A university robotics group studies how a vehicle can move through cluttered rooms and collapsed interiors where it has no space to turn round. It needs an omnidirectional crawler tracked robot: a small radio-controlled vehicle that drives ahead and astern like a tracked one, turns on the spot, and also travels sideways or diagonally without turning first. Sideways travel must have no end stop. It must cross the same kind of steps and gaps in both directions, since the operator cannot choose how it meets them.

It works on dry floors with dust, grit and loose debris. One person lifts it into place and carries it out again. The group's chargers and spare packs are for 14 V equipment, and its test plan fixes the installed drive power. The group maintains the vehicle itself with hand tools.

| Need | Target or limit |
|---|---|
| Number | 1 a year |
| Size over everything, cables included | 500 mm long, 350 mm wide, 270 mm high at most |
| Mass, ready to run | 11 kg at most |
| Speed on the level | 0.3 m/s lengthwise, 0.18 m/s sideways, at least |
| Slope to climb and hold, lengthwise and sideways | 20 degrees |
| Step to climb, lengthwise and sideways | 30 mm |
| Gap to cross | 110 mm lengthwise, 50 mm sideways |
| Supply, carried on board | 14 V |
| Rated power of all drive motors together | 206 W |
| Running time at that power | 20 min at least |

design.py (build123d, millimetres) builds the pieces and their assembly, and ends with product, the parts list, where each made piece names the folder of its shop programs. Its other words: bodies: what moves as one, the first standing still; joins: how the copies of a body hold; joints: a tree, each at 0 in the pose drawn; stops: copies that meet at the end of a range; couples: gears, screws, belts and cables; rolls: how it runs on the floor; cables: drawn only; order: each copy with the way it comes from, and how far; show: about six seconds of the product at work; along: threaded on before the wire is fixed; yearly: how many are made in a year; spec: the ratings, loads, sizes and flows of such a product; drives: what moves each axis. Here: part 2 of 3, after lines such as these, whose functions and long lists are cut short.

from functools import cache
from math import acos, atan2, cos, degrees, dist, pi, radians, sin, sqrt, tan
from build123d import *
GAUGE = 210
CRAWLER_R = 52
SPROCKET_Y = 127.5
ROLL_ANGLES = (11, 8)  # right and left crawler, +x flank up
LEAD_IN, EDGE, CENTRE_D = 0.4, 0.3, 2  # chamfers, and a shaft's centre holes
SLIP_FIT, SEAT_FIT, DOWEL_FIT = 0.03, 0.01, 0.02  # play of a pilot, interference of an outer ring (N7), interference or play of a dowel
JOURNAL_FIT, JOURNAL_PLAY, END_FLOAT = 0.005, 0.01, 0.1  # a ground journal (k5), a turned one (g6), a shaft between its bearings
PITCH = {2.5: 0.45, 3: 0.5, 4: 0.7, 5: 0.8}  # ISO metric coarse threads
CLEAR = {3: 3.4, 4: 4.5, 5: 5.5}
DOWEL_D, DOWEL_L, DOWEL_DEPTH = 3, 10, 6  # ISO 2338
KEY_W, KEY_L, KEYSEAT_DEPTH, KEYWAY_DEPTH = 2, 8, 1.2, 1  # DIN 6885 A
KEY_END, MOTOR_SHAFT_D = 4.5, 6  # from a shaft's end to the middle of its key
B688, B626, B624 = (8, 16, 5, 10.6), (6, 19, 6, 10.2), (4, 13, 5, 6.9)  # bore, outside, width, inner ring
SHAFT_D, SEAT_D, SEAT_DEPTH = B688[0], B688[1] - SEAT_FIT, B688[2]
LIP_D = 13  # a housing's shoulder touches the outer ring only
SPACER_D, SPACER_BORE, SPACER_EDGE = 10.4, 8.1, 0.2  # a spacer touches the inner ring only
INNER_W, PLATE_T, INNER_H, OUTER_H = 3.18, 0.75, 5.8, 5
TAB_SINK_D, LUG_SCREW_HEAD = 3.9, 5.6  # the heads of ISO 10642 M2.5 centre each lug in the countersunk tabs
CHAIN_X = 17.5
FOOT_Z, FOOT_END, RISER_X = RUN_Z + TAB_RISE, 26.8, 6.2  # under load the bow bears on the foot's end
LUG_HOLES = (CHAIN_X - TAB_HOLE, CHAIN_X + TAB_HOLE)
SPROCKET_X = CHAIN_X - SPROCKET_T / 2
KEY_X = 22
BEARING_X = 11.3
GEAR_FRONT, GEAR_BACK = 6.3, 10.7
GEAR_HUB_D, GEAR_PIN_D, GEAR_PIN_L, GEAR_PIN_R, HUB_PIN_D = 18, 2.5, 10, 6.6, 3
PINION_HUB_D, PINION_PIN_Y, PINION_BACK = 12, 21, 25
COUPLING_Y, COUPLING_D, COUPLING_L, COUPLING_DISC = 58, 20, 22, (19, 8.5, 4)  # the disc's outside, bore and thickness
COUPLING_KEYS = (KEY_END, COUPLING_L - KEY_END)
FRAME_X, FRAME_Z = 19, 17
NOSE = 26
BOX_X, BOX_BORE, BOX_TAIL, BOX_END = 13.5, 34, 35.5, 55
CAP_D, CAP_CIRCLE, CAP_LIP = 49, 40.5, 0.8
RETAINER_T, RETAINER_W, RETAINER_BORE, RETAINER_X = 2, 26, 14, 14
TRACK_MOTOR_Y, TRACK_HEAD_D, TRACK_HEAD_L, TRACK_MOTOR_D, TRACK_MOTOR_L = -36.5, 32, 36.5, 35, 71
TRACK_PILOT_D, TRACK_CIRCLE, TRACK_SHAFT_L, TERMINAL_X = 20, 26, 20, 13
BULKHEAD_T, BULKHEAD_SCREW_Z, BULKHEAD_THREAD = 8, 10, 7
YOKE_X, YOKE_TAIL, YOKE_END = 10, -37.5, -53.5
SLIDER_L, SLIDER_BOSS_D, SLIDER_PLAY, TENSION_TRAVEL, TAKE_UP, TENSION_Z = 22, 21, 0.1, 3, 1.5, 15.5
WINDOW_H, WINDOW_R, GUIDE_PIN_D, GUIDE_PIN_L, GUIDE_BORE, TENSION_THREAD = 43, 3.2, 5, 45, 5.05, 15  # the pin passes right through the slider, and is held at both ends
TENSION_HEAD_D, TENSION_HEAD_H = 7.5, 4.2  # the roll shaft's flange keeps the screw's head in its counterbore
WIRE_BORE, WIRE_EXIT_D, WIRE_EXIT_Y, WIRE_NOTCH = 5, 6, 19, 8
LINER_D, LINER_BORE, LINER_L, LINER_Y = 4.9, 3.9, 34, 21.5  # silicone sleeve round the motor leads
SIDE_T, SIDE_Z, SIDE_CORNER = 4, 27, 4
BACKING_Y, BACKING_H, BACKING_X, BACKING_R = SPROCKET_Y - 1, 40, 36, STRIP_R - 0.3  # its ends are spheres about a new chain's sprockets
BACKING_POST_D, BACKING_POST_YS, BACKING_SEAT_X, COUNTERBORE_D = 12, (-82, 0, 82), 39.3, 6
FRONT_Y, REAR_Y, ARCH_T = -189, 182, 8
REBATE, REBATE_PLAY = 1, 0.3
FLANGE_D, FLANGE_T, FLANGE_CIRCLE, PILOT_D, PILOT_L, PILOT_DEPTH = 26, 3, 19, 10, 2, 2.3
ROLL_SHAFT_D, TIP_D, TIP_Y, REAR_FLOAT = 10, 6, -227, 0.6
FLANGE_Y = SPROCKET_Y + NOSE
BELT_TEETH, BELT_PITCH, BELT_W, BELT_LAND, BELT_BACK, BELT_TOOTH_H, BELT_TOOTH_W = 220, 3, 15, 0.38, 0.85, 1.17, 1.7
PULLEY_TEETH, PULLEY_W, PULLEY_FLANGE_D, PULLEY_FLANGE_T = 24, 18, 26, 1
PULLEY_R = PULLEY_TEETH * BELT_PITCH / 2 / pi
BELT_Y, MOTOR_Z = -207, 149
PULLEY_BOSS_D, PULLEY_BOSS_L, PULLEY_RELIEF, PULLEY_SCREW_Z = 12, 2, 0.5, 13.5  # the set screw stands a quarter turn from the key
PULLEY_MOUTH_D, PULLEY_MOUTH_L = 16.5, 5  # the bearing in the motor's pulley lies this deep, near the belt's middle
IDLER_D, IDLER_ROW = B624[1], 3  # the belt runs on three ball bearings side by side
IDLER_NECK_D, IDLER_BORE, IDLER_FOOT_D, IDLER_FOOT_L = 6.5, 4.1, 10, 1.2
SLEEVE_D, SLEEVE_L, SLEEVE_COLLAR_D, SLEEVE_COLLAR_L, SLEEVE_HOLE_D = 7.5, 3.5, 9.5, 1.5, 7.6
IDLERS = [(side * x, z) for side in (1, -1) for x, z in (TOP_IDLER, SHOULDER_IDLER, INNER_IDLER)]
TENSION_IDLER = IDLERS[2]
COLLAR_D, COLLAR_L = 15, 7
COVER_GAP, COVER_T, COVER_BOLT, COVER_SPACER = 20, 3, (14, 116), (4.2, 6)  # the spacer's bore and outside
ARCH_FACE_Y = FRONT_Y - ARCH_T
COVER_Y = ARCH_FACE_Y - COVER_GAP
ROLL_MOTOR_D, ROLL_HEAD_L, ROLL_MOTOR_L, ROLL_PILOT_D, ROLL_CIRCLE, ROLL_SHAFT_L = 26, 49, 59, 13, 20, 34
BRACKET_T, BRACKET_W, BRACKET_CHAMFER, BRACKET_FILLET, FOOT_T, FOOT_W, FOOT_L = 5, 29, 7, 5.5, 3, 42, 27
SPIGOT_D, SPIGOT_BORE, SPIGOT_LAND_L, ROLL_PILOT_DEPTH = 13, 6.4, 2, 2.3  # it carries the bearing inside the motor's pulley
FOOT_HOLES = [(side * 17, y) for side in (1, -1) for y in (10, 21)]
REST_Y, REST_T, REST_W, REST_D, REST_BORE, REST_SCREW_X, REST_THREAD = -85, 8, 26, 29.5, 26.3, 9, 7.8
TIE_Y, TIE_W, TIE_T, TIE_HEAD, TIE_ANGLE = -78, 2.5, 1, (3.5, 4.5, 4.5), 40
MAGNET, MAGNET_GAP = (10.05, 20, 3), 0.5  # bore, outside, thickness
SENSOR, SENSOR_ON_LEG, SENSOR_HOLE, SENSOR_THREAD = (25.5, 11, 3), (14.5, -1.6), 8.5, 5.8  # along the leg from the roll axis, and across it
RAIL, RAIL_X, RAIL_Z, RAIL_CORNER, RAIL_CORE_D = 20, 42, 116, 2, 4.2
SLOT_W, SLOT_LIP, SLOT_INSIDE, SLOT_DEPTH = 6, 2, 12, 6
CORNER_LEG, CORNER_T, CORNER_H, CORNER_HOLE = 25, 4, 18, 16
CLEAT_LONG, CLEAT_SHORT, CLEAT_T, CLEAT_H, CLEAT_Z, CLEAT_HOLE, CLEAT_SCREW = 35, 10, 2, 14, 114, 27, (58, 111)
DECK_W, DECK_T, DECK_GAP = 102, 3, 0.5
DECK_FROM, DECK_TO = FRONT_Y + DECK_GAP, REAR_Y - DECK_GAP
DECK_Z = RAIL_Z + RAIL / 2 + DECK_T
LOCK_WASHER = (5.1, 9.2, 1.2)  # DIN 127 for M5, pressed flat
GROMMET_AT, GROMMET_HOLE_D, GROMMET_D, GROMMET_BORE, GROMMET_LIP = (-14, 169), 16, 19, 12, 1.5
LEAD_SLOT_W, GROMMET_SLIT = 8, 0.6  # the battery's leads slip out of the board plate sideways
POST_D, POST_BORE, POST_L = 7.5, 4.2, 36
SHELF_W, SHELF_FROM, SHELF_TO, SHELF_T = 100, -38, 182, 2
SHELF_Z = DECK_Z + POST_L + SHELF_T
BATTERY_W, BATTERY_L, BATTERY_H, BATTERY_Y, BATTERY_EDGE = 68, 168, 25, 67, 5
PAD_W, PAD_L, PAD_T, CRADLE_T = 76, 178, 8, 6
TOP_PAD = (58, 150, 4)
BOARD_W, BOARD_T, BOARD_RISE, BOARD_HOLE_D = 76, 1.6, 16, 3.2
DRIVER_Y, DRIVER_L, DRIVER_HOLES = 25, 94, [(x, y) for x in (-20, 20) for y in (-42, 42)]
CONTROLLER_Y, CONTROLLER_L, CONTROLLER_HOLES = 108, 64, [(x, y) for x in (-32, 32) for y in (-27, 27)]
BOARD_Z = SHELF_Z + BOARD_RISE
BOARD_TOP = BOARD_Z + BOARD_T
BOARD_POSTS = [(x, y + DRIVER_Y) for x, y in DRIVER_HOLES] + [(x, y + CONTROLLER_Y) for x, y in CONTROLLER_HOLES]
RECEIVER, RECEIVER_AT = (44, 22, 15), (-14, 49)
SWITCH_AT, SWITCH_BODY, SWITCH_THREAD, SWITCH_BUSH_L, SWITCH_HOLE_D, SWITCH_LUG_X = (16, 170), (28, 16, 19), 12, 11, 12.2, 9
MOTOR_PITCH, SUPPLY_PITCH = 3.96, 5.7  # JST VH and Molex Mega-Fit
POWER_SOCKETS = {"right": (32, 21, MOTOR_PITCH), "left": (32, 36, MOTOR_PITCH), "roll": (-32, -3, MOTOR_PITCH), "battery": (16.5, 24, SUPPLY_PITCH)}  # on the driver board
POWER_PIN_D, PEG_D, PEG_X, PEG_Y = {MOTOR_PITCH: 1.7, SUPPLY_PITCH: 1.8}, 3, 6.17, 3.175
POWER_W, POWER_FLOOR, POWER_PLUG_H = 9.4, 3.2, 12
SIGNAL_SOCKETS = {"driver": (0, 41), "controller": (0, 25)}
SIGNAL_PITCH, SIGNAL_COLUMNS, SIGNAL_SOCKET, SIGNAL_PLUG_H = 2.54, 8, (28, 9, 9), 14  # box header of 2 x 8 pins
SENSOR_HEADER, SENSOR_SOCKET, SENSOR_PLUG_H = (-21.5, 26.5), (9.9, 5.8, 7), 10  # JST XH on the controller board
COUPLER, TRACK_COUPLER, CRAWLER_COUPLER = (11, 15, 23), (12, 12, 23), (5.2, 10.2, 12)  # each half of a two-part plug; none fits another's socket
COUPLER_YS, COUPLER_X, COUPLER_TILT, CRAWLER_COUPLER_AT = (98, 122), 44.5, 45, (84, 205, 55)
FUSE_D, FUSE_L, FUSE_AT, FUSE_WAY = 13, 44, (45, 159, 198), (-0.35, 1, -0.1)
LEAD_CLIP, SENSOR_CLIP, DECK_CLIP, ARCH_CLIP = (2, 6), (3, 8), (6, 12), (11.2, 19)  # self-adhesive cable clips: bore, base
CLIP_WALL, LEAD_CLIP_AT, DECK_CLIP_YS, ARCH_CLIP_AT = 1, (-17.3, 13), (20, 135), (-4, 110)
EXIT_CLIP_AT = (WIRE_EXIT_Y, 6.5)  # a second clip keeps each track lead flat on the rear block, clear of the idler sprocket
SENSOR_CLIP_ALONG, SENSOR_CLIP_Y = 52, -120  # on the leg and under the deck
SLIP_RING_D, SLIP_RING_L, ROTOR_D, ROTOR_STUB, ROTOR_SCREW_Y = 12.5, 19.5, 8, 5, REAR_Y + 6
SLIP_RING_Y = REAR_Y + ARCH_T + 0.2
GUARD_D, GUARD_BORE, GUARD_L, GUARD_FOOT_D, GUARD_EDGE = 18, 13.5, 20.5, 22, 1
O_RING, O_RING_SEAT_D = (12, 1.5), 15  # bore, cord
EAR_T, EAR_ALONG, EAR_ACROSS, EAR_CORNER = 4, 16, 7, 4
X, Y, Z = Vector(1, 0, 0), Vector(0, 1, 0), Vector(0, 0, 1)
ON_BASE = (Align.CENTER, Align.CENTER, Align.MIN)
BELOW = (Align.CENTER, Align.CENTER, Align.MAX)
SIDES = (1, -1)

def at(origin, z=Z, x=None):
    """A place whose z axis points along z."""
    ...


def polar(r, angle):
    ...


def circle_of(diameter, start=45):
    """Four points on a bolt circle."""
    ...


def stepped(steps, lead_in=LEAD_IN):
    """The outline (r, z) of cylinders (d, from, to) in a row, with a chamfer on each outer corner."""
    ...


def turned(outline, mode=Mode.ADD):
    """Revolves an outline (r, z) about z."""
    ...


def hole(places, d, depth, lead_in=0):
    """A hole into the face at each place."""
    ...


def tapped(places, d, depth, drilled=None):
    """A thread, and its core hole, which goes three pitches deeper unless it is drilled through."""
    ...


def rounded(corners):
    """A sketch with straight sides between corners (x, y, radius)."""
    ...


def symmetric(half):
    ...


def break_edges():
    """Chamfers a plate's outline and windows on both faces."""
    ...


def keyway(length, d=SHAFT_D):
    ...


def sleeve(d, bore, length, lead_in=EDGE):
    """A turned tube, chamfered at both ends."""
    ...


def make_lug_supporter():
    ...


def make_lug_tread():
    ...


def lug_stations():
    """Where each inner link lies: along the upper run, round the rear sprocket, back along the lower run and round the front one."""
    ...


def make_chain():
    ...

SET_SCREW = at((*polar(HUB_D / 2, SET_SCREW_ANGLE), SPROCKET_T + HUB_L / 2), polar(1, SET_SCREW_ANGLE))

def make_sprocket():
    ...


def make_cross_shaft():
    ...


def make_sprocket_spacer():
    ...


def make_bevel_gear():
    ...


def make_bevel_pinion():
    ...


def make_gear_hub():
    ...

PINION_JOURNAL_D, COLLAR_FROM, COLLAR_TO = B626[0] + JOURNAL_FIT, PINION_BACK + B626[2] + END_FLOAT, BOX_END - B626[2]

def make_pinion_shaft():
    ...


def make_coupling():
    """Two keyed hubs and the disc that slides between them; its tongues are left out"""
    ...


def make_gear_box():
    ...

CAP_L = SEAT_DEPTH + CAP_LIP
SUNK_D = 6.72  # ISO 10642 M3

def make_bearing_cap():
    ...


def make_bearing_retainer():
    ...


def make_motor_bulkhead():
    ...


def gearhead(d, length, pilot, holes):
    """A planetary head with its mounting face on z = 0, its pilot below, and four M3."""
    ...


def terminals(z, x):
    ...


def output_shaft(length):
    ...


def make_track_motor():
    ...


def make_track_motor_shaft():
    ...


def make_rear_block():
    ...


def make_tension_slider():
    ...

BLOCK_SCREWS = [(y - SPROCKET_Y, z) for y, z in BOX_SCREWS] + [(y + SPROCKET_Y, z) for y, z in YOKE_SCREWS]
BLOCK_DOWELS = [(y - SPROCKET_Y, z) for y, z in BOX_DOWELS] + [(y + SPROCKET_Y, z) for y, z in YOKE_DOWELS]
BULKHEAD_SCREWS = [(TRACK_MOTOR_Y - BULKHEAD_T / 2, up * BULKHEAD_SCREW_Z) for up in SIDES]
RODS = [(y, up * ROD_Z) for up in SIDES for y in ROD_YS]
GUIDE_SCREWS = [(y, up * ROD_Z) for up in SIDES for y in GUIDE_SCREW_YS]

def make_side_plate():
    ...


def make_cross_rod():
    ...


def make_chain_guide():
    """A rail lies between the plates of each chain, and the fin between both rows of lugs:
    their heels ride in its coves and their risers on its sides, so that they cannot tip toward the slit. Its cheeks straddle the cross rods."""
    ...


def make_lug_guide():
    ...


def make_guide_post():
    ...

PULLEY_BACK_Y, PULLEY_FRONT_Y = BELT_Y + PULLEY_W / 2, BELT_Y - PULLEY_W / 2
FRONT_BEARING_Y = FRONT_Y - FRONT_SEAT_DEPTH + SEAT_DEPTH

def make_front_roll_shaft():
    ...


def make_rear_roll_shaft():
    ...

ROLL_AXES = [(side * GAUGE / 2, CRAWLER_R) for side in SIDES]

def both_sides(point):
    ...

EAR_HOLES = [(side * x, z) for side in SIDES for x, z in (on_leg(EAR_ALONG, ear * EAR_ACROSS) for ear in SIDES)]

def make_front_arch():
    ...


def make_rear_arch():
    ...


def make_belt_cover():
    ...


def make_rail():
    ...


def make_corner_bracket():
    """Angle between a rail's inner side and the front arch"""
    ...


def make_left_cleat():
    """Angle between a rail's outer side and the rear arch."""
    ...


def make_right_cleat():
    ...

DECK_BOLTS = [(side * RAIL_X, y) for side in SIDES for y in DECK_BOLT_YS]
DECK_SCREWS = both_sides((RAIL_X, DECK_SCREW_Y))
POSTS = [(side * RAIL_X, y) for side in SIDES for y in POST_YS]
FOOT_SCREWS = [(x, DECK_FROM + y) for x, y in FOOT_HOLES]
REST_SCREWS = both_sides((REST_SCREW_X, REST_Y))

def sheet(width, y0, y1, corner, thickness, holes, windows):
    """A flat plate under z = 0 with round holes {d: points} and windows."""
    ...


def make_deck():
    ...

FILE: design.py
def make_board_plate():
    with BuildPart() as part:
        sheet(SHELF_W, SHELF_FROM, SHELF_TO, 2, SHELF_T, {CLEAR[4]: POSTS, CLEAR[3]: BOARD_POSTS, SWITCH_HOLE_D: [SWITCH_AT], GROMMET_HOLE_D: [GROMMET_AT]},
              [(GROMMET_AT[0], SHELF_TO, LEAD_SLOT_W, 2 * (SHELF_TO - GROMMET_AT[1]))])
        break_edges()
        hole([at((x, y, -SHELF_T), -Z) for x, y in BOARD_POSTS], CLEAR[3], SHELF_T, (SUNK_D - CLEAR[3]) / 2)
    return part.part


def make_plate_post():
    return sleeve(POST_D, POST_BORE, POST_L)


def make_battery_pad():
    with BuildPart() as part:
        sheet(PAD_W, -PAD_L / 2, PAD_L / 2, 3, PAD_T, {}, [])
    return part.part


def make_battery_cradle():
    """Foam frame on the pad, in which the battery sits."""
    with BuildPart() as part:
        sheet(PAD_W, -PAD_L / 2, PAD_L / 2, 3, CRADLE_T, {}, [(0, 0, BATTERY_W, BATTERY_L)])
    return part.part


def make_top_pad():
    """Foam sheet that the board plate squeezes onto the battery"""
    with BuildPart() as part:
        sheet(TOP_PAD[0], -TOP_PAD[1] / 2, TOP_PAD[1] / 2, 3, TOP_PAD[2], {}, [])
    return part.part


# ---- Roll drive ----

MOTOR_RISE = MOTOR_Z - DECK_Z
SPIGOT_L = DECK_FROM - PULLEY_BACK_Y + PULLEY_MOUTH_L
SPIGOT_STEPS = [(SPIGOT_D, SPIGOT_L - SPIGOT_LAND_L), (SPACER_D, SPIGOT_L), (SHAFT_D - JOURNAL_PLAY, SPIGOT_L + SEAT_DEPTH)]  # diameter, and how far it stands out


def make_motor_bracket():
    """Its hollow spigot reaches into the pulley, and takes the belt's pull off the gearhead."""
    half, top = BRACKET_W / 2, MOTOR_RISE + BRACKET_W / 2
    side = [(half - BRACKET_CHAMFER, top, 0), (half, top - BRACKET_CHAMFER, 0), (half, FOOT_T, BRACKET_FILLET), (FOOT_W / 2, FOOT_T, 0), (FOOT_W / 2, 0, 0)]
    outline = rounded(symmetric(side))
    with BuildPart() as part:
        Box(FOOT_W, FOOT_L, FOOT_T, align=(Align.CENTER, Align.MIN, Align.MIN))
        extrude(Plane.XZ * outline, BRACKET_T, dir=Y)
        with Locations(at((0, 0, MOTOR_RISE), -Y)):
            for d, length in SPIGOT_STEPS:
                Cylinder(d / 2, length, align=ON_BASE)
        chamfer(part.edges().sort_by(Axis.Y)[0], SPACER_EDGE)
        hole([at((0, BRACKET_T, MOTOR_RISE), Y)], ROLL_PILOT_D, ROLL_PILOT_DEPTH)
        hole([at((0, BRACKET_T, MOTOR_RISE), Y)], SPIGOT_BORE, BRACKET_T + SPIGOT_L + SEAT_DEPTH)
        hole([at((x, 0, MOTOR_RISE + z), -Y) for x, z in circle_of(ROLL_CIRCLE)], CLEAR[3], BRACKET_T)
        hole([at((x, y, FOOT_T)) for x, y in FOOT_HOLES], CLEAR[3], FOOT_T)
    return part.part


def make_motor_rest():
    """Ring on a foot, which carries the roll motor's tail."""
    with BuildPart() as part:
        with BuildSketch() as outline:
            Rectangle(REST_W, MOTOR_RISE, align=(Align.CENTER, Align.MIN))
            with Locations((0, MOTOR_RISE)):
                Circle(REST_D / 2)
            fillet(outline.vertices().filter_by_position(Axis.Y, 1, MOTOR_RISE - 1), 4)
        extrude(amount=REST_T / 2, both=True)
        hole([at((0, MOTOR_RISE, REST_T / 2))], REST_BORE, REST_T, EDGE)
        tapped([at((side * REST_SCREW_X, 0, 0), -Y) for side in SIDES], 3, REST_THREAD, REST_THREAD + 0.8)
    return part.part


def make_motor_tie():
    with BuildPart() as part:
        Cylinder(ROLL_MOTOR_D / 2 + TIE_T, TIE_W)
        with Locations((ROLL_MOTOR_D / 2, 0, 0)):
            Box(*TIE_HEAD, align=(Align.MIN, Align.CENTER, Align.CENTER))
        Cylinder(ROLL_MOTOR_D / 2, TIE_HEAD[2], mode=Mode.SUBTRACT)
    return part.part


def make_roll_gearhead():
    with BuildPart() as part:
        gearhead(ROLL_MOTOR_D, ROLL_HEAD_L, ROLL_PILOT_D, circle_of(ROLL_CIRCLE))
    return part.part


def make_roll_motor():
    with BuildPart() as part:
        turned(stepped([(ROLL_MOTOR_D, ROLL_HEAD_L, ROLL_HEAD_L + ROLL_MOTOR_L)]))
        terminals(ROLL_HEAD_L + ROLL_MOTOR_L, 8)
    return part.part


def make_roll_motor_shaft():
    return output_shaft(ROLL_SHAFT_L)


def pulley(bore, length=PULLEY_W):
    """A flanged 3GT pulley from z = 0, with a groove on +x."""
    r, rim = PULLEY_R - BELT_LAND, PULLEY_FLANGE_D / 2
    turned([(rim, 0), (rim, 0.8), (r, PULLEY_FLANGE_T), (r, PULLEY_W - PULLEY_FLANGE_T), (rim, PULLEY_W - 0.8), (rim, PULLEY_W), (r - 1, PULLEY_W), (r - 2, PULLEY_W - 0.5), (r - 3, PULLEY_W)])
    with BuildSketch(Plane.XY.offset(PULLEY_FLANGE_T)) as grooves:
        with PolarLocations(r, PULLEY_TEETH):
            SlotOverall(2 * BELT_TOOTH_H + 0.2, BELT_TOOTH_W + 0.3)
    extrude(grooves.sketch, PULLEY_W - 2 * PULLEY_FLANGE_T, mode=Mode.SUBTRACT)
    hole([at((0, 0, length))], bore, length, LEAD_IN)
    keyway(length, bore)


def make_crawler_pulley():
    with BuildPart() as part:
        pulley(SHAFT_D)
    return part.part


def make_motor_pulley():
    """Keyed at its outer end, with a seat for a 688 bearing in its back."""
    with BuildPart() as part:
        turned(stepped([(PULLEY_BOSS_D, 0, PULLEY_W + PULLEY_BOSS_L)]))
        pulley(MOTOR_SHAFT_D, PULLEY_W + PULLEY_BOSS_L)
        hole([at((0, 0, 0), -Z)], PULLEY_MOUTH_D, PULLEY_MOUTH_L, EDGE)
        hole([at((0, 0, PULLEY_MOUTH_L), -Z)], SEAT_D, SEAT_DEPTH, (PULLEY_MOUTH_D - SEAT_D) / 2)
        hole([at((0, 0, PULLEY_MOUTH_L), -Z)], LIP_D, SEAT_DEPTH + PULLEY_RELIEF)
        hole([at((0, PULLEY_R, PULLEY_SCREW_Z), Y)], 4, PULLEY_R)
    return part.part


def belt_path():
    """The belt's pitch line, clockwise from the front: each wheel as (centre, radius, angle on, angle off, angle of a groove).
    The radius is negative where the belt's back runs on the wheel."""
    back, tips = -(IDLER_D / 2 + BELT_BACK), IDLER_D / 2 + BELT_LAND + BELT_TOOTH_H
    right, left = ([(c, r, None) for c, r in zip(three, (back, tips, back))] for three in (IDLERS[:3], IDLERS[3:]))
    driven = [(c, PULLEY_R, 90 + roll) for c, roll in zip(ROLL_AXES, ROLL_ANGLES)]
    wheels = [((0, MOTOR_Z), PULLEY_R, 90), *right[:2], driven[0], right[2], left[2], driven[1], left[1], left[0]]
    normals = [degrees(atan2(b[1] - a[1], b[0] - a[0]) + acos((ra - rb) / dist(a, b))) for (a, ra, _), (b, rb, _) in zip(wheels, wheels[1:] + wheels[:1])]
    return [(c, r, normals[k - 1], normals[k - 1] - ((normals[k - 1] - normals[k]) % 360 if r > 0 else -((normals[k] - normals[k - 1]) % 360)), groove) for k, (c, r, groove) in enumerate(wheels)]


def belt_teeth(path):
    """Place and outward direction of each tooth: one in each groove that the belt lies in, and evenly between the pulleys."""
    spot = lambda c, r, a: Vector(*c) + Vector(*polar(r, a))
    legs, seated, run = [], [], 0
    for (c, r, on, off, groove), (c2, r2, on2, _, _) in zip(path, path[1:] + path[:1]):
        if groove is not None:
            step = 360 / PULLEY_TEETH
            first = (on - groove) % step
            seated += [run + r * radians(first + k * step) for k in range(int((on - off - first) / step) + 1)]
        for ends in ((spot(c, r, on), spot(c, r, off), on, off), (spot(c, r, off), spot(c2, r2, on2), off, off)):
            length = r * radians(ends[2] - ends[3]) or (ends[1] - ends[0]).length
            legs.append((run, length, c, r, *ends))
            run += length
    teeth = []
    for a, b in zip(seated, seated[1:] + [seated[0] + run]):
        count = round(BELT_TEETH * (b - a) / run)
        for s in ((a + (b - a) * k / count) % run for k in range(count)):
            start, length, c, r, p, q, on, off = next(leg for leg in reversed(legs) if leg[0] <= s)
            normal = on + (off - on) * (s - start) / length
            teeth.append(Location(p + (q - p) * ((s - start) / length) if on == off else spot(c, r, normal), (0, 0, normal)))
    return teeth


def make_timing_belt():
    path = belt_path()
    teeth = [[(tooth * Pos(-BELT_LAND - depth, across * BELT_TOOTH_W / 2)).position for depth, across in ((0, 1), (BELT_TOOTH_H, 0), (0, -1))] for tooth in belt_teeth(path)]
    back = [[Vector(*c) + Vector(*polar(r + BELT_BACK, a)) for a in (on, (on + off) / 2, off)] for c, r, on, off, _ in path]
    with BuildPart() as part:
        with BuildSketch():
            for arcs, mode in ((back, Mode.ADD), (teeth, Mode.SUBTRACT)):
                edges = [edge for a, b in zip(arcs, arcs[1:] + arcs[:1]) for edge in (Edge.make_three_point_arc(*a), Edge.make_line(a[2], b[0]))]
                add(Face(Wire(edges)), mode=mode)
        extrude(amount=BELT_W / 2, both=True)
    return part.part


IDLER_STAND = (COVER_GAP - IDLER_ROW * B624[2]) / 2
IDLER_FOOT_OUTLINE = [(IDLER_FOOT_D / 2, 0), (IDLER_FOOT_D / 2, IDLER_FOOT_L), (IDLER_NECK_D / 2, IDLER_STAND)]
SLEEVE_STEPS = [(SLEEVE_D, 0, SLEEVE_L), (SLEEVE_COLLAR_D, SLEEVE_L, SLEEVE_L + SLEEVE_COLLAR_L), (IDLER_NECK_D, SLEEVE_L + SLEEVE_COLLAR_L, SLEEVE_L + IDLER_STAND)]
PULLEY_SPACER_L = FRONT_BEARING_Y - SEAT_DEPTH - PULLEY_BACK_Y


def make_idler_foot():
    with BuildPart() as part:
        turned(IDLER_FOOT_OUTLINE)
        hole([at((0, 0, IDLER_STAND))], IDLER_BORE, IDLER_STAND)
    return part.part


def make_idler_sleeve():
    """It passes through the cover, so that the screw clamps metal only and the cover comes off over the screw's head."""
    with BuildPart() as part:
        turned(stepped(SLEEVE_STEPS, SPACER_EDGE))
        hole([at((0, 0, 0), -Z)], IDLER_BORE, SLEEVE_L + IDLER_STAND)
    return part.part


def make_pulley_spacer():
    return sleeve(SPACER_D, SPACER_BORE, PULLEY_SPACER_L, SPACER_EDGE)


def make_shaft_collar():
    with BuildPart() as part:
        add(sleeve(COLLAR_D, TIP_D, COLLAR_L, LEAD_IN))
        hole([at((COLLAR_D / 2, 0, COLLAR_L / 2), X)], 3, COLLAR_D / 2)
    return part.part


# ---- Electrics ----


def board(length, holes):
    with BuildPart() as part:
        Box(BOARD_W, length, BOARD_T, align=ON_BASE)
        hole([at((x, y, BOARD_T)) for x, y in holes], BOARD_HOLE_D, BOARD_T)
    return part.part


def make_driver_board():
    blank, (x, y, _) = board(DRIVER_L, DRIVER_HOLES), POWER_SOCKETS["battery"]
    with BuildPart() as part:
        add(blank)
        hole([at((x + side * PEG_X, y + PEG_Y, BOARD_T)) for side in SIDES], PEG_D, BOARD_T)
        for x, y, pitch in POWER_SOCKETS.values():
            hole([at((x, y + side * pitch / 2, BOARD_T)) for side in SIDES], POWER_PIN_D[pitch], BOARD_T)
    return part.part


def make_controller_board():
    return board(CONTROLLER_L, CONTROLLER_HOLES)


def make_battery():
    with BuildPart() as part:
        Box(BATTERY_W, BATTERY_L, BATTERY_H, align=ON_BASE)
        fillet(part.edges(), BATTERY_EDGE)
    return part.part


def make_receiver():
    with BuildPart() as part:
        Box(*RECEIVER, align=ON_BASE)
        fillet(part.edges().filter_by(Axis.Z), 2)
    return part.part


def make_slip_ring():
    with BuildPart() as part:
        turned(stepped([(SLIP_RING_D, 0, SLIP_RING_L)]))
        hole([at((0, 0, 0), -Z)], ROTOR_D + 0.2, SLIP_RING_L - 2)
    return part.part


def make_slip_ring_rotor():
    with BuildPart() as part:
        turned(stepped([(WIRE_BORE - SLIP_FIT, -ROTOR_STUB, 0), (ROTOR_D, 0, SLIP_RING_L - 2)], EDGE))
    return part.part


def make_slip_ring_guard():
    """Cup on the rear leg that stands out past the slip ring. An O-ring in its foot keeps the stator from turning, and leaves it free to follow the shaft."""
    with BuildPart() as part:
        with BuildSketch() as foot:
            Circle(GUARD_FOOT_D / 2)
            Rectangle(EAR_ALONG + EAR_CORNER, GUARD_FOOT_D, align=(Align.MIN, Align.CENTER))
            fillet(foot.vertices().group_by(Axis.X)[-1], EAR_CORNER)
        extrude(amount=EAR_T)
        turned([(GUARD_D / 2, 0), (GUARD_D / 2, GUARD_L - GUARD_EDGE), (GUARD_D / 2 - GUARD_EDGE, GUARD_L)])
        hole([at((0, 0, GUARD_L))], GUARD_BORE, GUARD_L, EDGE)
        hole([at((0, 0, 0), -Z)], O_RING_SEAT_D, EAR_T, LEAD_IN)
        hole([at((EAR_ALONG, side * EAR_ACROSS, EAR_T)) for side in SIDES], CLEAR[3], EAR_T)
    return part.part


def make_roll_sensor():
    with BuildPart() as part:
        Box(*SENSOR, align=ON_BASE)
        fillet(part.edges().filter_by(Axis.Z), 1.5)
        hole([at((side * SENSOR_HOLE, 0, SENSOR[2])) for side in SIDES], CLEAR[3], SENSOR[2])
    return part.part


# ---- Standard parts ----

CAP_HEADS = {3: (5.5, 2.5), 4: (7, 3), 5: (8.5, 4)}  # ISO 4762: head, key
BUTTON_HEADS = {3: (5.7, 1.65, 2)}  # ISO 7380: head, height, key
SUNK_HEADS = {2.5: (LUG_SCREW_HEAD, 1.5), 3: (SUNK_D, 2)}  # ISO 10642: head, key
NUTS = {3: (5.5, 2.4), 4: (7, 3.2)}  # ISO 4032: across flats, height
WASHERS = {4: (4.3, 9, 0.8), 5: (5.3, 10, 1)}  # ISO 7089


def hexagon(across, z, height, mode=Mode.ADD):
    with BuildSketch(Plane.XY.offset(z)) as flats:
        RegularPolygon(across / 2, 6, major_radius=False)
    extrude(flats.sketch, height, mode=mode)


@cache
def cap_screw(d, length):
    head, key = CAP_HEADS[d]
    with BuildPart() as part:
        turned([(0.38 * d, -length), (d / 2, 0.12 * d - length), (d / 2, 0), (head / 2, 0), (head / 2, 0.9 * d), (head / 2 - 0.1 * d, d)])
        hexagon(key, d, -0.55 * d, Mode.SUBTRACT)
    return part.part


@cache
def button_screw(d, length):
    head, height, key = BUTTON_HEADS[d]
    with BuildPart() as part:
        turned([(0.38 * d, -length), (d / 2, 0.12 * d - length), (d / 2, 0), (head / 2, 0), (head / 2, 0.3 * height), (0.6 * key, height)])
        hexagon(key, height, -0.6 * height, Mode.SUBTRACT)
    return part.part


def hex_screw(d, length, head):
    with BuildPart() as part:
        turned([(0.38 * d, -length), (d / 2, 0.12 * d - length), (d / 2, 0)])
        hexagon(NUTS[d][0], 0, head)
    return part.part


def sunk_screw(d, length):
    head, key = SUNK_HEADS[d]
    with BuildPart() as part:
        turned([(0.4 * d, -length), (d / 2, 0.1 * d - length), (d / 2, (d - head) / 2), (head / 2, 0)])
        hexagon(key, 0, -0.43 * d, Mode.SUBTRACT)
    return part.part


@cache
def set_screw(d, length):
    with BuildPart() as part:
        turned([(0.38 * d, -length), (d / 2, 0.12 * d - length), (d / 2, 0)])
        hexagon(d / 2, 0, -0.5 * d, Mode.SUBTRACT)
    return part.part


@cache
def nut(d, height=None):
    with BuildPart() as part:
        hexagon(NUTS[d][0], 0, height or NUTS[d][1])
        hole([at((0, 0, 0), -Z)], d, height or NUTS[d][1])
    return part.part


@cache
def ring(bore, d, width):
    with BuildPart() as part:
        Cylinder(d / 2, width, align=ON_BASE)
        hole([at((0, 0, width))], bore, width)
    return part.part


def inner_ring(size):
    return ring(size[0], size[3], size[2])


def outer_ring(size):
    return ring(size[3] + 0.4, size[1], size[2])


@cache
def dowel(d, length):
    with BuildPart() as part:
        turned(stepped([(d, 0, length)], d / 10))
    return part.part


def make_o_ring():
    with BuildPart() as part:
        Torus(sum(O_RING) / 2, O_RING[1] / 2)
    return part.part


def make_key():
    with BuildPart() as part:
        with BuildSketch():
            SlotOverall(KEY_L, KEY_W)
        extrude(amount=KEY_W)
    return part.part

def make_stud():
    with BuildPart() as part:
        Cylinder(2, 50, align=BELOW)
    return part.part


SLOT_NUT_DOWN, SLOT_NUT_UP = 2.6, 1.2


def slot_nut(d):
    """For a 6 mm slot; z = 0 bears under the slot's lips."""
    with BuildPart() as part:
        Box(10, 8.2, SLOT_NUT_DOWN, align=BELOW)
        Box(10, SLOT_W - 0.2, SLOT_NUT_UP, align=ON_BASE)
        hole([at((0, 0, SLOT_NUT_UP))], d, SLOT_NUT_UP + SLOT_NUT_DOWN)
    return part.part


def make_main_switch():
    with BuildPart() as part:
        with Locations((0, 0, -SHELF_T)):
            Box(*SWITCH_BODY, align=BELOW)
            Cylinder(SWITCH_THREAD / 2, SWITCH_BUSH_L, align=ON_BASE)
        turned([(2, SWITCH_BUSH_L - SHELF_T), (3, 24), (1.5, 26)])
        with Locations(*[(side * SWITCH_LUG_X, 0, -SHELF_T - SWITCH_BODY[2]) for side in SIDES]):
            Box(0.8, 6.3, 8, align=BELOW)
    return part.part


def make_switch_nut():
    with BuildPart() as part:
        hexagon(15, 0, 3)
        hole([at((0, 0, 3))], SWITCH_THREAD, 3)
    return part.part


def grommet(thickness, slit=0):
    with BuildPart() as part:
        turned(stepped([(GROMMET_D, -GROMMET_LIP, 0), (GROMMET_HOLE_D, 0, thickness), (GROMMET_D, thickness, thickness + GROMMET_LIP)], 0.2))
        hole([at((0, 0, thickness + GROMMET_LIP))], GROMMET_BORE, thickness + 2 * GROMMET_LIP)
        if slit:
            Box(slit, GROMMET_D, GROMMET_D, align=(Align.CENTER, Align.MIN, Align.CENTER), mode=Mode.SUBTRACT)
    return part.part


def clip_rise(size):
    return CLIP_WALL + size[0] / 2


def cable_clip(bore, base):
    """The cable runs along x."""
    with BuildPart() as part:
        Box(base, base, CLIP_WALL, align=ON_BASE)
        with Locations(at((0, 0, clip_rise((bore, base))), X)):
            Cylinder(bore / 2 + 0.8 * CLIP_WALL, base / 2)
            Cylinder(bore / 2, base / 2, mode=Mode.SUBTRACT)
    return part.part


def make_fuse_holder():
    with BuildPart() as part:
        turned(stepped([(FUSE_D - 2, 0, FUSE_L / 3), (FUSE_D, FUSE_L / 3, 2 * FUSE_L / 3), (FUSE_D - 2, 2 * FUSE_L / 3, FUSE_L)], 1))
    return part.part


def power_socket(pitch):
    with BuildPart() as part:
        Box(POWER_W, 2.2 * pitch, POWER_FLOOR, align=ON_BASE)
        with Locations((-POWER_W / 2, 0, 0)):
            Box(1.2, 5.6, 10, align=(Align.MIN, Align.CENTER, Align.MIN))
    return part.part


def power_plug(pitch):
    with BuildPart() as part:
        with Locations((0.6, 0, POWER_FLOOR)):
            Box(POWER_W - 1.2, 2.2 * pitch, POWER_PLUG_H, align=ON_BASE)
        hole([at((0, side * pitch / 2, POWER_FLOOR + POWER_PLUG_H)) for side in SIDES], 3, 2)
    return part.part


def signal_plug_body(size, height, mode):
    """The plug's outline with its key."""
    w, depth, _ = size
    with Locations((0, 0, 2)):
        Box(w - 2.4, depth - 2.4, height, align=ON_BASE, mode=mode)
        Box(4, depth / 2, height, align=(Align.CENTER, Align.MIN, Align.MIN), mode=mode)


def signal_socket(size):
    with BuildPart() as part:
        Box(*size, align=ON_BASE)
        signal_plug_body(size, size[2], Mode.SUBTRACT)
    return part.part


def signal_plug(size, height):
    with BuildPart() as part:
        signal_plug_body(size, height - 2, Mode.ADD)
    return part.part


def coupler_nose(size, mode):
    with Locations((0, 0, size[2])):
        Box(size[0] - 3, size[1] - 3, size[2] / 2, align=BELOW, mode=mode)


def coupler_socket(size):
    with BuildPart() as part:
        Box(*size, align=ON_BASE)
        coupler_nose(size, Mode.SUBTRACT)
    return part.part


def coupler_plug(size, latch=True):
    with BuildPart() as part:
        with Locations((0, 0, size[2])):
            Box(*size, align=ON_BASE)
        if latch:
            with Locations((size[0] / 2, 0, size[2] + 2)):
                Box(3, 5, 14, align=ON_BASE)
        coupler_nose(size, Mode.ADD)
    return part.part


# ---- Places in a crawler: x across it, y along its roll axis, z square to both ----

CRAWLERS = [Pos(x, 0, z) * Rot(0, -roll, 0) for (x, z), roll in zip(ROLL_AXES, ROLL_ANGLES)]
DRIVE, IDLER = Pos(0, -SPROCKET_Y, 0), Pos(0, SPROCKET_Y, 0)
FLANKS = [Rot(0, 0, 0), Rot(0, 0, 180)]
SHAFT_ENDS = [axle * flank for axle in (DRIVE, IDLER) for flank in FLANKS]
SPROCKETS = [end * at((SPROCKET_X, 0, 0), X, Z) for end in SHAFT_ENDS]
FLANGES = [at((0, side * FLANGE_Y, 0), Y * side, Z) for side in (-1, 1)]
PINION = DRIVE * at((0, 0, 0), Y, -X)
GEAR = DRIVE * at((0, 0, 0), X, Y)
TRACK_MOTOR = at((0, TRACK_MOTOR_Y, 0), Y, -X)
LUG_PLACES = [flank * station for flank in FLANKS for station in lug_stations()]
PULLEY = at((0, PULLEY_BACK_Y, 0), -Y, Z)


def in_crawlers(piece, *places):
    """Copies for the right crawler, then for the left."""
    return [crawler * place * piece for crawler in CRAWLERS for place in places or [Pos()]]


def on_plates(points, x=FRAME_X + SIDE_T):
    return [at((side * x, y, z), X * side) for side in SIDES for y, z in points]


def placed(piece, places):
    return [place * piece for place in places]


def upright(points, z, way=Z):
    return [at((x, y, z), way) for x, y in points]


def lengthwise(points, y, way=-Y):
    return [at((x, y, z), way, Z) for x, z in points]


def in_slots(points):
    return [at((x, y, RAIL_Z + RAIL / 2 - SLOT_LIP), Z, Y) for x, y in points]


def beside_rails(out, y, side_of_rail):
    """Places on the rails' outer (1) or inner (-1) sides."""
    return [at((side * (RAIL_X + side_of_rail * (RAIL / 2 + out)), y, RAIL_Z), X * side * side_of_rail, Y) for side in SIDES]


SHAFT_BEARINGS = [end * at((BEARING_X, 0, 0), X) for end in SHAFT_ENDS]
PINION_BEARINGS = [PINION * Pos(0, 0, z) for z in (COLLAR_FROM - B626[2], COLLAR_TO)]
ROLL_BEARINGS = [at((0, FRONT_BEARING_Y, 0), -Y), at((0, REAR_Y - REAR_FLOAT, 0), Y)]
IDLER_BEARINGS = [place * Pos(0, 0, IDLER_STAND + k * B624[2]) for place in lengthwise(IDLERS, ARCH_FACE_Y) for k in range(IDLER_ROW)]
ROLL_MOTOR = at((0, DECK_FROM + BRACKET_T, MOTOR_Z), Y, -X)
MOTOR_PULLEY = Pos(0, 0, MOTOR_Z) * PULLEY
MOTOR_KEY_Z = MOTOR_SHAFT_D / 2 - KEYSEAT_DEPTH
GUARDS = [at((side * GAUGE / 2, REAR_Y + ARCH_T, CRAWLER_R), Y, Z - X * side) for side in SIDES]
SLIP_RINGS = lengthwise(ROLL_AXES, SLIP_RING_Y, Y)
COVER_FACE_Y, SLEEVE_Y = COVER_Y - COVER_T, COVER_Y - SLEEVE_L
CORNER_Y, CLEAT_Y = FRONT_Y + CORNER_HOLE, REAR_Y + REBATE - CLEAT_HOLE
CORNERS = [at((side * (RAIL_X - RAIL / 2), FRONT_Y, RAIL_Z), -Z * side, -X * side) for side in SIDES]
POWER_PLACES = {name: Pos(x, DRIVER_Y + y, BOARD_TOP) for name, (x, y, _) in POWER_SOCKETS.items()}
*MOTOR_PLACES, SUPPLY_PLACE = POWER_PLACES.values()
SIGNAL_PLACES = [Pos(x, y + centre, BOARD_TOP) for (x, y), centre in zip(SIGNAL_SOCKETS.values(), (DRIVER_Y, CONTROLLER_Y))]
FUSE = at(FUSE_AT, FUSE_WAY)
DECK_CLIPS = [at((GROMMET_AT[0] - 3, y, DECK_Z - DECK_T), -Z, Y) for y in DECK_CLIP_YS]
COUPLERS = [Pos(COUPLER_X, y, SHELF_Z) * Rot(-COUPLER_TILT, 0, 0) * Pos(0, -size[1] / 2, 0) for y, size in zip(COUPLER_YS, (TRACK_COUPLER, COUPLER))]
CRAWLER_COUPLERS = [at((side * CRAWLER_COUPLER_AT[0], *CRAWLER_COUPLER_AT[1:]), -X * side, Y) for side in SIDES]
LEFT_LEG = at((-GAUGE / 2, FRONT_Y, CRAWLER_R), Y, X + Z) * Pos(0, -SENSOR_ON_LEG[1], 0)  # x runs up the middle of the leg's back
ROLL_SENSOR = LEFT_LEG * Pos(SENSOR_ON_LEG[0], 0, 0) * Rot(0, 0, 90)
SENSOR_CLIPS = [LEFT_LEG * Pos(SENSOR_CLIP_ALONG, 0, 0), at((DECK_CLIPS[0].position.X, SENSOR_CLIP_Y, DECK_Z - DECK_T), -Z, Y)]
SENSOR_PLACE = Pos(SENSOR_HEADER[0], CONTROLLER_Y + SENSOR_HEADER[1], BOARD_TOP)

if __name__ == "__main__":
    assembly = Compound(children=[
        Pos(0, 0, DECK_Z) * make_deck(),  # Deck-1
        *placed(make_rail(), lengthwise(both_sides((RAIL_X, RAIL_Z)), FRONT_Y - REBATE, Y)),  # Rail
        at((0, FRONT_Y, 0), Y, -X) * make_front_arch(),  # Front arch-1
        at((0, REAR_Y, 0), -Y, X) * make_rear_arch(),  # Rear arch-1
        at((0, COVER_Y, 0), Y, -X) * make_belt_cover(),  # Belt cover-1
        *placed(make_corner_bracket(), CORNERS),  # Corner bracket
        at((RAIL_X + RAIL / 2, REAR_Y + REBATE, CLEAT_Z), -Z, X) * make_right_cleat(),  # Right cleat-1
        at((-RAIL_X - RAIL / 2, REAR_Y + REBATE, CLEAT_Z), Z, -X) * make_left_cleat(),  # Left cleat-1
        *placed(slot_nut(5), in_slots(DECK_BOLTS)),  # Deck slot nut
        *placed(slot_nut(4), in_slots(POSTS) + beside_rails(-SLOT_LIP, CLEAT_Y, 1)),  # Slot nut
        *placed(slot_nut(5), beside_rails(-SLOT_LIP, CORNER_Y, -1)),  # Corner slot nut
        *placed(slot_nut(3), in_slots(DECK_SCREWS)),  # Small slot nut
        *placed(ring(*WASHERS[5]), upright(DECK_BOLTS, DECK_Z)),  # Deck washer
        *placed(ring(*LOCK_WASHER), upright(DECK_BOLTS, DECK_Z + WASHERS[5][2])),  # Deck lock washer
        *placed(cap_screw(5, 10), upright(DECK_BOLTS, DECK_Z + WASHERS[5][2] + LOCK_WASHER[2])),  # Deck bolt
        *placed(cap_screw(3, 8), upright(DECK_SCREWS, DECK_Z)),  # Deck screw
        *placed(ring(*WASHERS[5]), beside_rails(CORNER_T, CORNER_Y, -1)),  # Corner washer
        *placed(cap_screw(5, 10), beside_rails(CORNER_T + WASHERS[5][2], CORNER_Y, -1)),  # Corner screw
        *placed(ring(*WASHERS[4]), beside_rails(CLEAT_T, CLEAT_Y, 1)),  # Cleat washer
        *placed(cap_screw(4, 8), beside_rails(CLEAT_T + WASHERS[4][2], CLEAT_Y, 1)),  # Cleat bolt
        *placed(cap_screw(3, 8), lengthwise(both_sides(CLEAT_SCREW), REAR_Y + REBATE - CLEAT_T)),  # Cleat screw
        *placed(cap_screw(5, 16), lengthwise(both_sides((RAIL_X, RAIL_Z)), REAR_Y + ARCH_T, Y)),  # Rail bolt
        *placed(hex_screw(4, 40, 2.8), lengthwise(both_sides(COVER_BOLT), FRONT_Y + CORNER_T, Y)),  # Arch bolt
        *placed(ring(*COVER_SPACER, COVER_GAP), lengthwise(both_sides(COVER_BOLT), ARCH_FACE_Y)),  # Cover spacer
        *placed(ring(*WASHERS[4]), lengthwise(both_sides(COVER_BOLT), COVER_FACE_Y)),  # Cover washer
        *placed(nut(4), lengthwise(both_sides(COVER_BOLT), COVER_FACE_Y - WASHERS[4][2])),  # Cover nut
        # Roll drive
        Pos(0, DECK_FROM, DECK_Z) * make_motor_bracket(),  # Motor bracket-1
        at((0, REST_Y, DECK_Z), -Y, X) * make_motor_rest(),  # Motor rest-1
        ROLL_MOTOR * make_roll_gearhead(),  # Roll gearhead-1
        ROLL_MOTOR * make_roll_motor(),  # Roll motor-1
        ROLL_MOTOR * make_roll_motor_shaft(),  # Roll motor shaft-1
        ROLL_MOTOR * at((0, MOTOR_KEY_Z, KEY_END - ROLL_SHAFT_L), Y, Z) * make_key(),  # Motor key-1
        MOTOR_PULLEY * make_motor_pulley(),  # Motor pulley-1
        MOTOR_PULLEY * Pos(0, 0, PULLEY_MOUTH_L) * inner_ring(B688),  # Pulley inner ring-1
        MOTOR_PULLEY * Pos(0, 0, PULLEY_MOUTH_L) * outer_ring(B688),  # Pulley outer ring-1
        MOTOR_PULLEY * at((0, MOTOR_SHAFT_D / 2 + 4, PULLEY_SCREW_Z), Y) * set_screw(4, 4),  # Pulley set screw-1
        Pos(0, TIE_Y, MOTOR_Z) * Rot(90, 0, TIE_ANGLE) * make_motor_tie(),  # Motor tie-1
        *placed(button_screw(3, 10), lengthwise([(x, MOTOR_Z + z) for x, z in circle_of(ROLL_CIRCLE)], DECK_FROM)),  # Gearhead screw
        *placed(cap_screw(3, 10), upright(FOOT_SCREWS, DECK_Z + FOOT_T)),  # Foot screw
        *placed(nut(3), upright(FOOT_SCREWS, DECK_Z - DECK_T, -Z)),  # Foot nut
        *placed(cap_screw(3, 10), upright(REST_SCREWS, DECK_Z - DECK_T, -Z)),  # Rest screw
        at((0, BELT_Y, 0), -Y, X) * make_timing_belt(),  # Timing belt-1
        *placed(inner_ring(B624), IDLER_BEARINGS),  # Idler inner ring
        *placed(outer_ring(B624), IDLER_BEARINGS),  # Idler outer ring
        *placed(make_idler_foot(), lengthwise(IDLERS, ARCH_FACE_Y)),  # Idler foot
        *placed(make_idler_sleeve(), lengthwise(IDLERS, SLEEVE_Y, Y)),  # Idler sleeve
        *placed(cap_screw(4, 30), lengthwise([p for p in IDLERS if p != TENSION_IDLER], SLEEVE_Y)),  # Idler screw
        lengthwise([TENSION_IDLER], SLEEVE_Y)[0] * cap_screw(4, 40),  # Tension idler screw-1
        lengthwise([TENSION_IDLER], FRONT_Y, Y)[0] * ring(*WASHERS[4]),  # Tension idler washer-1
        lengthwise([TENSION_IDLER], FRONT_Y + WASHERS[4][2], Y)[0] * nut(4),  # Tension idler nut-1
        *in_crawlers(make_crawler_pulley(), PULLEY),  # Crawler pulley
        *in_crawlers(make_key(), at((0, BELT_Y, SHAFT_D / 2 - KEYSEAT_DEPTH), Z, Y)),  # Pulley key
        *in_crawlers(make_pulley_spacer(), PULLEY * Pos(0, 0, -PULLEY_SPACER_L)),  # Pulley spacer
        *in_crawlers(make_shaft_collar(), PULLEY * Pos(0, 0, PULLEY_W)),  # Shaft collar
        *in_crawlers(set_screw(3, 4), Pos(0, PULLEY_FRONT_Y - COLLAR_L / 2, TIP_D / 2 + 4)),  # Collar set screw
        *in_crawlers(inner_ring(B688), *ROLL_BEARINGS),  # Roll inner ring
        *in_crawlers(outer_ring(B688), *ROLL_BEARINGS),  # Roll outer ring
        CRAWLERS[1] * at((0, FRONT_Y + SENSOR[2] + MAGNET_GAP, 0), Y) * ring(*MAGNET),  # Roll magnet-1
        ROLL_SENSOR * make_roll_sensor(),  # Roll sensor-1
        *[ROLL_SENSOR * Pos(side * SENSOR_HOLE, 0, SENSOR[2]) * button_screw(3, 8) for side in SIDES],  # Sensor screw
        # Inner frames
        *in_crawlers(make_gear_box(), DRIVE),  # Gear box
        *in_crawlers(make_rear_block(), IDLER),  # Rear block
        *in_crawlers(make_side_plate(), at((FRAME_X, 0, 0), X, Y), at((-FRAME_X - SIDE_T, 0, 0), X, Y)),  # Side plate
        *in_crawlers(make_cross_rod(), *[at((0, y, z), X) for y, z in RODS]),  # Cross rod
        *in_crawlers(make_motor_bulkhead(), TRACK_MOTOR),  # Motor bulkhead
        *in_crawlers(make_front_roll_shaft(), FLANGES[0]),  # Front roll shaft
        *in_crawlers(make_rear_roll_shaft(), FLANGES[1]),  # Rear roll shaft
        *in_crawlers(ring(LINER_BORE, LINER_D, LINER_L), IDLER * at((0, LINER_Y, 0), Y)),  # Lead liner
        *in_crawlers(cap_screw(3, 10), *[flange * Pos(x, y, FLANGE_T) for flange in FLANGES for x, y in circle_of(FLANGE_CIRCLE)]),  # Flange screw
        *in_crawlers(dowel(DOWEL_D, DOWEL_L), *[flange * Pos(-FLANGE_CIRCLE / 2, 0, FLANGE_T - DOWEL_L) for flange in FLANGES]),  # Flange dowel
        *in_crawlers(dowel(DOWEL_D, DOWEL_L), *on_plates(BLOCK_DOWELS, FRAME_X - DOWEL_DEPTH)),  # Block dowel
        *in_crawlers(cap_screw(4, 12), *on_plates(BLOCK_SCREWS)),  # Block screw
        *in_crawlers(cap_screw(3, 10), *on_plates(BULKHEAD_SCREWS + RODS)),  # Frame screw
        *in_crawlers(make_chain_guide(), Rot(0, 0, 0), Rot(0, 180, 0)),  # Chain guide
        *in_crawlers(cap_screw(3, 10), *on_plates(GUIDE_SCREWS)),  # Chain guide screw
        *in_crawlers(make_lug_guide(), *[at((side * BACKING_X, 0, 0), X * side, Y) for side in SIDES]),  # Lug guide
        *in_crawlers(make_guide_post(), *on_plates([(y, 0) for y in BACKING_POST_YS])),  # Guide post
        *in_crawlers(cap_screw(3, 20), *on_plates([(y, 0) for y in BACKING_POST_YS], BACKING_SEAT_X)),  # Lug guide screw
        # Track drives
        *in_crawlers(make_track_motor(), TRACK_MOTOR),  # Track motor
        *in_crawlers(make_track_motor_shaft(), TRACK_MOTOR),  # Track motor shaft
        *in_crawlers(cap_screw(3, 12), *[TRACK_MOTOR * at((x, y, -BULKHEAD_T), -Z) for x, y in circle_of(TRACK_CIRCLE, 0)]),  # Track motor screw
        *in_crawlers(make_coupling(), DRIVE * at((0, COUPLING_Y, 0), Y, Z)),  # Coupling
        *in_crawlers(make_key(), *[DRIVE * at((0, COUPLING_Y + y, MOTOR_KEY_Z), Z, Y) for y in COUPLING_KEYS]),  # Coupling key
        *in_crawlers(set_screw(4, 6), *[DRIVE * Pos(0, COUPLING_Y + y, MOTOR_KEY_Z + KEY_W + 6) for y in COUPLING_KEYS]),  # Coupling set screw
        *in_crawlers(make_pinion_shaft(), PINION),  # Pinion shaft
        *in_crawlers(make_bevel_pinion(), PINION),  # Bevel pinion
        *in_crawlers(dowel(GEAR_PIN_D, PINION_HUB_D), DRIVE * Pos(0, PINION_PIN_Y, -PINION_HUB_D / 2)),  # Pinion pin
        *in_crawlers(inner_ring(B626), *PINION_BEARINGS),  # Pinion inner ring
        *in_crawlers(outer_ring(B626), *PINION_BEARINGS),  # Pinion outer ring
        *in_crawlers(make_bearing_retainer(), PINION * Pos(0, 0, BOX_END)),  # Bearing retainer
        *in_crawlers(cap_screw(3, 8), *[PINION * Pos(side * RETAINER_X, 0, BOX_END + RETAINER_T) for side in SIDES]),  # Retainer screw
        *in_crawlers(make_bevel_gear(), GEAR),  # Bevel gear
        *in_crawlers(make_gear_hub(), GEAR),  # Gear hub
        *in_crawlers(dowel(GEAR_PIN_D, GEAR_PIN_L), *[GEAR * Pos(0, side * GEAR_PIN_R, GEAR_BACK - GEAR_PIN_L) for side in SIDES]),  # Gear pin
        *in_crawlers(dowel(HUB_PIN_D, 16), DRIVE * at((0, -8, 0), Y)),  # Hub pin
        *in_crawlers(make_bearing_cap(), *[DRIVE * flank * at((BEARING_X, 0, 0), X, Y) for flank in FLANKS]),  # Bearing cap
        *in_crawlers(sunk_screw(3, 10), *[DRIVE * place for place in on_plates(circle_of(CAP_CIRCLE), BEARING_X + CAP_L)]),  # Bearing cap screw
        *in_crawlers(make_cross_shaft(), *[axle * at((0, 0, 0), X, Z) for axle in (DRIVE, IDLER)]),  # Cross shaft
        *in_crawlers(inner_ring(B688), *SHAFT_BEARINGS),  # Shaft inner ring
        *in_crawlers(outer_ring(B688), *SHAFT_BEARINGS),  # Shaft outer ring
        *in_crawlers(make_sprocket_spacer(), *[place * Pos(0, 0, SEAT_DEPTH) for place in SHAFT_BEARINGS]),  # Sprocket spacer
        *in_crawlers(make_sprocket(), *SPROCKETS),  # Sprocket
        *in_crawlers(make_key(), *[end * Pos(KEY_X, 0, SHAFT_D / 2 - KEYSEAT_DEPTH) for end in SHAFT_ENDS]),  # Sprocket key
        *in_crawlers(set_screw(4, 6), *[place * SET_SCREW for place in SPROCKETS]),  # Sprocket set screw
        *in_crawlers(make_tension_slider(), IDLER),  # Tension slider
        *in_crawlers(cap_screw(4, 20), IDLER * at((0, NOSE - TENSION_HEAD_H, TENSION_Z), Y)),  # Tension screw
        *in_crawlers(dowel(GUIDE_PIN_D, GUIDE_PIN_L), IDLER * at((0, NOSE, -TENSION_Z), -Y)),  # Guide pin
        # Tracks
        *in_crawlers(make_chain(), *[flank * Pos(CHAIN_X, 0, 0) for flank in FLANKS]),  # Chain
        *in_crawlers(make_lug_supporter(), *LUG_PLACES),  # Lug supporter
        *in_crawlers(make_lug_tread(), *LUG_PLACES),  # Lug tread
        *in_crawlers(sunk_screw(2.5, 4), *[lug * at((x, 0, FOOT_Z - PLATE_T - (LUG_SCREW_HEAD - TAB_SINK_D) / 2), -Z) for lug in LUG_PLACES for x in LUG_HOLES]),  # Lug screw
        # Electrics
        *placed(make_slip_ring(), SLIP_RINGS),  # Slip ring
        *placed(make_slip_ring_rotor(), SLIP_RINGS),  # Slip ring rotor
        *in_crawlers(set_screw(2.5, 3), Pos(0, ROTOR_SCREW_Y, (WIRE_BORE - SLIP_FIT) / 2 + 3)),  # Rotor set screw
        *placed(make_slip_ring_guard(), GUARDS),  # Slip ring guard
        *[place * Pos(0, 0, EAR_T - O_RING[1] / 2) * make_o_ring() for place in GUARDS],  # Guard O-ring
        *placed(cap_screw(3, 10), lengthwise(EAR_HOLES, REAR_Y + ARCH_T + EAR_T, Y)),  # Slip ring screw
        Pos(0, BATTERY_Y, DECK_Z + PAD_T) * make_battery_pad(),  # Battery pad-1
        Pos(0, BATTERY_Y, DECK_Z + PAD_T + CRADLE_T) * make_battery_cradle(),  # Battery cradle-1
        Pos(0, BATTERY_Y, DECK_Z + PAD_T) * make_battery(),  # Battery-1
        Pos(0, BATTERY_Y, SHELF_Z - SHELF_T) * make_top_pad(),  # Top pad-1
        *placed(make_plate_post(), upright(POSTS, DECK_Z)),  # Plate post
        *placed(make_stud(), upright(POSTS, DECK_Z - DECK_T - 5 + 50)),  # Post stud
        *placed(nut(4), upright(POSTS, SHELF_Z)),  # Post nut
        Pos(0, 0, SHELF_Z) * make_board_plate(),  # Board plate-1
        *placed(nut(3, BOARD_RISE), upright(BOARD_POSTS, SHELF_Z)),  # Board spacer
        *placed(sunk_screw(3, 10), upright(BOARD_POSTS, SHELF_Z - SHELF_T, -Z)),  # Spacer screw
        *placed(button_screw(3, 8), upright(BOARD_POSTS, BOARD_TOP)),  # Board screw
        Pos(0, DRIVER_Y, BOARD_Z) * make_driver_board(),  # Driver board-1
        Pos(0, CONTROLLER_Y, BOARD_Z) * make_controller_board(),  # Controller board-1
        Pos(*RECEIVER_AT, BOARD_TOP) * make_receiver(),  # Receiver-1
        Pos(*SWITCH_AT, SHELF_Z) * make_main_switch(),  # Main switch-1
        Pos(*SWITCH_AT, SHELF_Z) * make_switch_nut(),  # Switch nut-1
        FUSE * make_fuse_holder(),  # Fuse holder-1
        Pos(*GROMMET_AT, DECK_Z - DECK_T) * grommet(DECK_T),  # Deck grommet-1
        Pos(*GROMMET_AT, SHELF_Z - SHELF_T) * grommet(SHELF_T, GROMMET_SLIT),  # Plate grommet-1
        *placed(cable_clip(*DECK_CLIP), DECK_CLIPS),  # Deck clip
        *placed(cable_clip(*SENSOR_CLIP), SENSOR_CLIPS),  # Sensor clip
        at((ARCH_CLIP_AT[0], REAR_Y + ARCH_T, ARCH_CLIP_AT[1]), Y, Z) * cable_clip(*ARCH_CLIP),  # Arch clip-1
        *in_crawlers(cable_clip(*LEAD_CLIP), *[IDLER * at((side * YOKE_X, *point), X * side, way) for point, way in ((LEAD_CLIP_AT, Y), (EXIT_CLIP_AT, Z)) for side in SIDES]),  # Lead clip
        *placed(power_socket(MOTOR_PITCH), MOTOR_PLACES),  # Motor socket
        *placed(power_plug(MOTOR_PITCH), MOTOR_PLACES),  # Motor plug
        SUPPLY_PLACE * power_socket(SUPPLY_PITCH),  # Supply socket-1
        SUPPLY_PLACE * power_plug(SUPPLY_PITCH),  # Supply plug-1

        *placed(signal_socket(SIGNAL_SOCKET), SIGNAL_PLACES),  # Signal socket
        *placed(signal_plug(SIGNAL_SOCKET, SIGNAL_PLUG_H), SIGNAL_PLACES),  # Signal plug
        SENSOR_PLACE * signal_socket(SENSOR_SOCKET),  # Sensor socket-1
        SENSOR_PLACE * signal_plug(SENSOR_SOCKET, SENSOR_PLUG_H),  # Sensor plug-1
        COUPLERS[0] * coupler_socket(TRACK_COUPLER),  # Track socket-1
        COUPLERS[0] * coupler_plug(TRACK_COUPLER),  # Track plug-1
        COUPLERS[1] * coupler_socket(COUPLER),  # Coupler socket-1
        COUPLERS[1] * coupler_plug(COUPLER),  # Coupler plug-1
        *placed(coupler_socket(CRAWLER_COUPLER), CRAWLER_COUPLERS),  # Crawler socket
        *placed(coupler_plug(CRAWLER_COUPLER, latch=False), CRAWLER_COUPLERS),  # Crawler plug
    ])

# ---- Product ----

NAMES = ("right", "left")
ALUMINIUM, SHEET, STEEL, STAINLESS = "aluminium 6061-T6", "aluminium 5052-H32", "steel C45", "stainless steel 304"
UHMWPE = "HDPE"
TRACK_MOTOR_NAME = "DC gear motor 35 mm, 14 V 90 W, 33:1, 1.8 N m at 200 rpm, keyed shaft"
ROLL_MOTOR_NAME = "DC gear motor 26 mm, 14 V 26 W, 159:1, 3.5 N m at 38 rpm, keyed shaft"
SLIP_RING_NAME = "capsule slip ring 12.5 x 19.5 without flange, 12 circuits of 2 A"  # six in parallel carry each lead


def copies(piece, *numbers):
    return [f"{piece}-{n}" for n in numbers]


def first(piece, count):
    return copies(piece, *range(1, count + 1))


def made(material, finish, *pieces):
    return {piece: {"folder": piece.lower().replace(" ", "_"), "material": material, "finish": finish} for piece in pieces}


def bought(name, *pieces, **more):
    return {piece: {"bought": name, **more} for piece in pieces}


def female(d, start, end):
    return {"male": False, "d": d, "pitch": PITCH[d], "from": list(start), "to": list(end)}


def face_threads(points):
    return [female(3, (x, y, 0), (x, y, 6)) for x, y in points]


def slot_nut_entry(d, *pieces):
    return bought(f"slot nut M{d} for a 6 mm slot", *pieces, material="steel", finish="zinc steel", threads=[female(d, (0, 0, SLOT_NUT_UP), (0, 0, -SLOT_NUT_DOWN))])


PIECES = {
    **made(ALUMINIUM, "aluminium", "Front arch", "Rear arch", "Motor bracket", "Gear box", "Bearing cap", "Rear block", "Tension slider", "Side plate", "Cross rod", "Motor bulkhead", "Guide post", "Slip ring guard", "Shaft collar", "Plate post"),
    **made("aluminium 6063-T6", "aluminium", "Rail", "Corner bracket", "Right cleat", "Left cleat"),
    **made(SHEET, "aluminium", "Deck", "Board plate", "Bearing retainer"),
    **made(STEEL, "blackened steel", "Sprocket", "Gear hub"),
    **made(STEEL, "steel", "Cross shaft"),
    **made("alloy steel 42CrMo4", "steel", "Pinion shaft"),
    **made(STAINLESS, "stainless steel", "Front roll shaft", "Rear roll shaft", "Lug supporter"),
    **made("stainless steel 303", "stainless steel", "Sprocket spacer", "Pulley spacer", "Idler foot", "Idler sleeve"),
    **made("rubber NBR", "black rubber", "Lug tread"),
    **made(UHMWPE, "white plastic", "Chain guide", "Lug guide"),
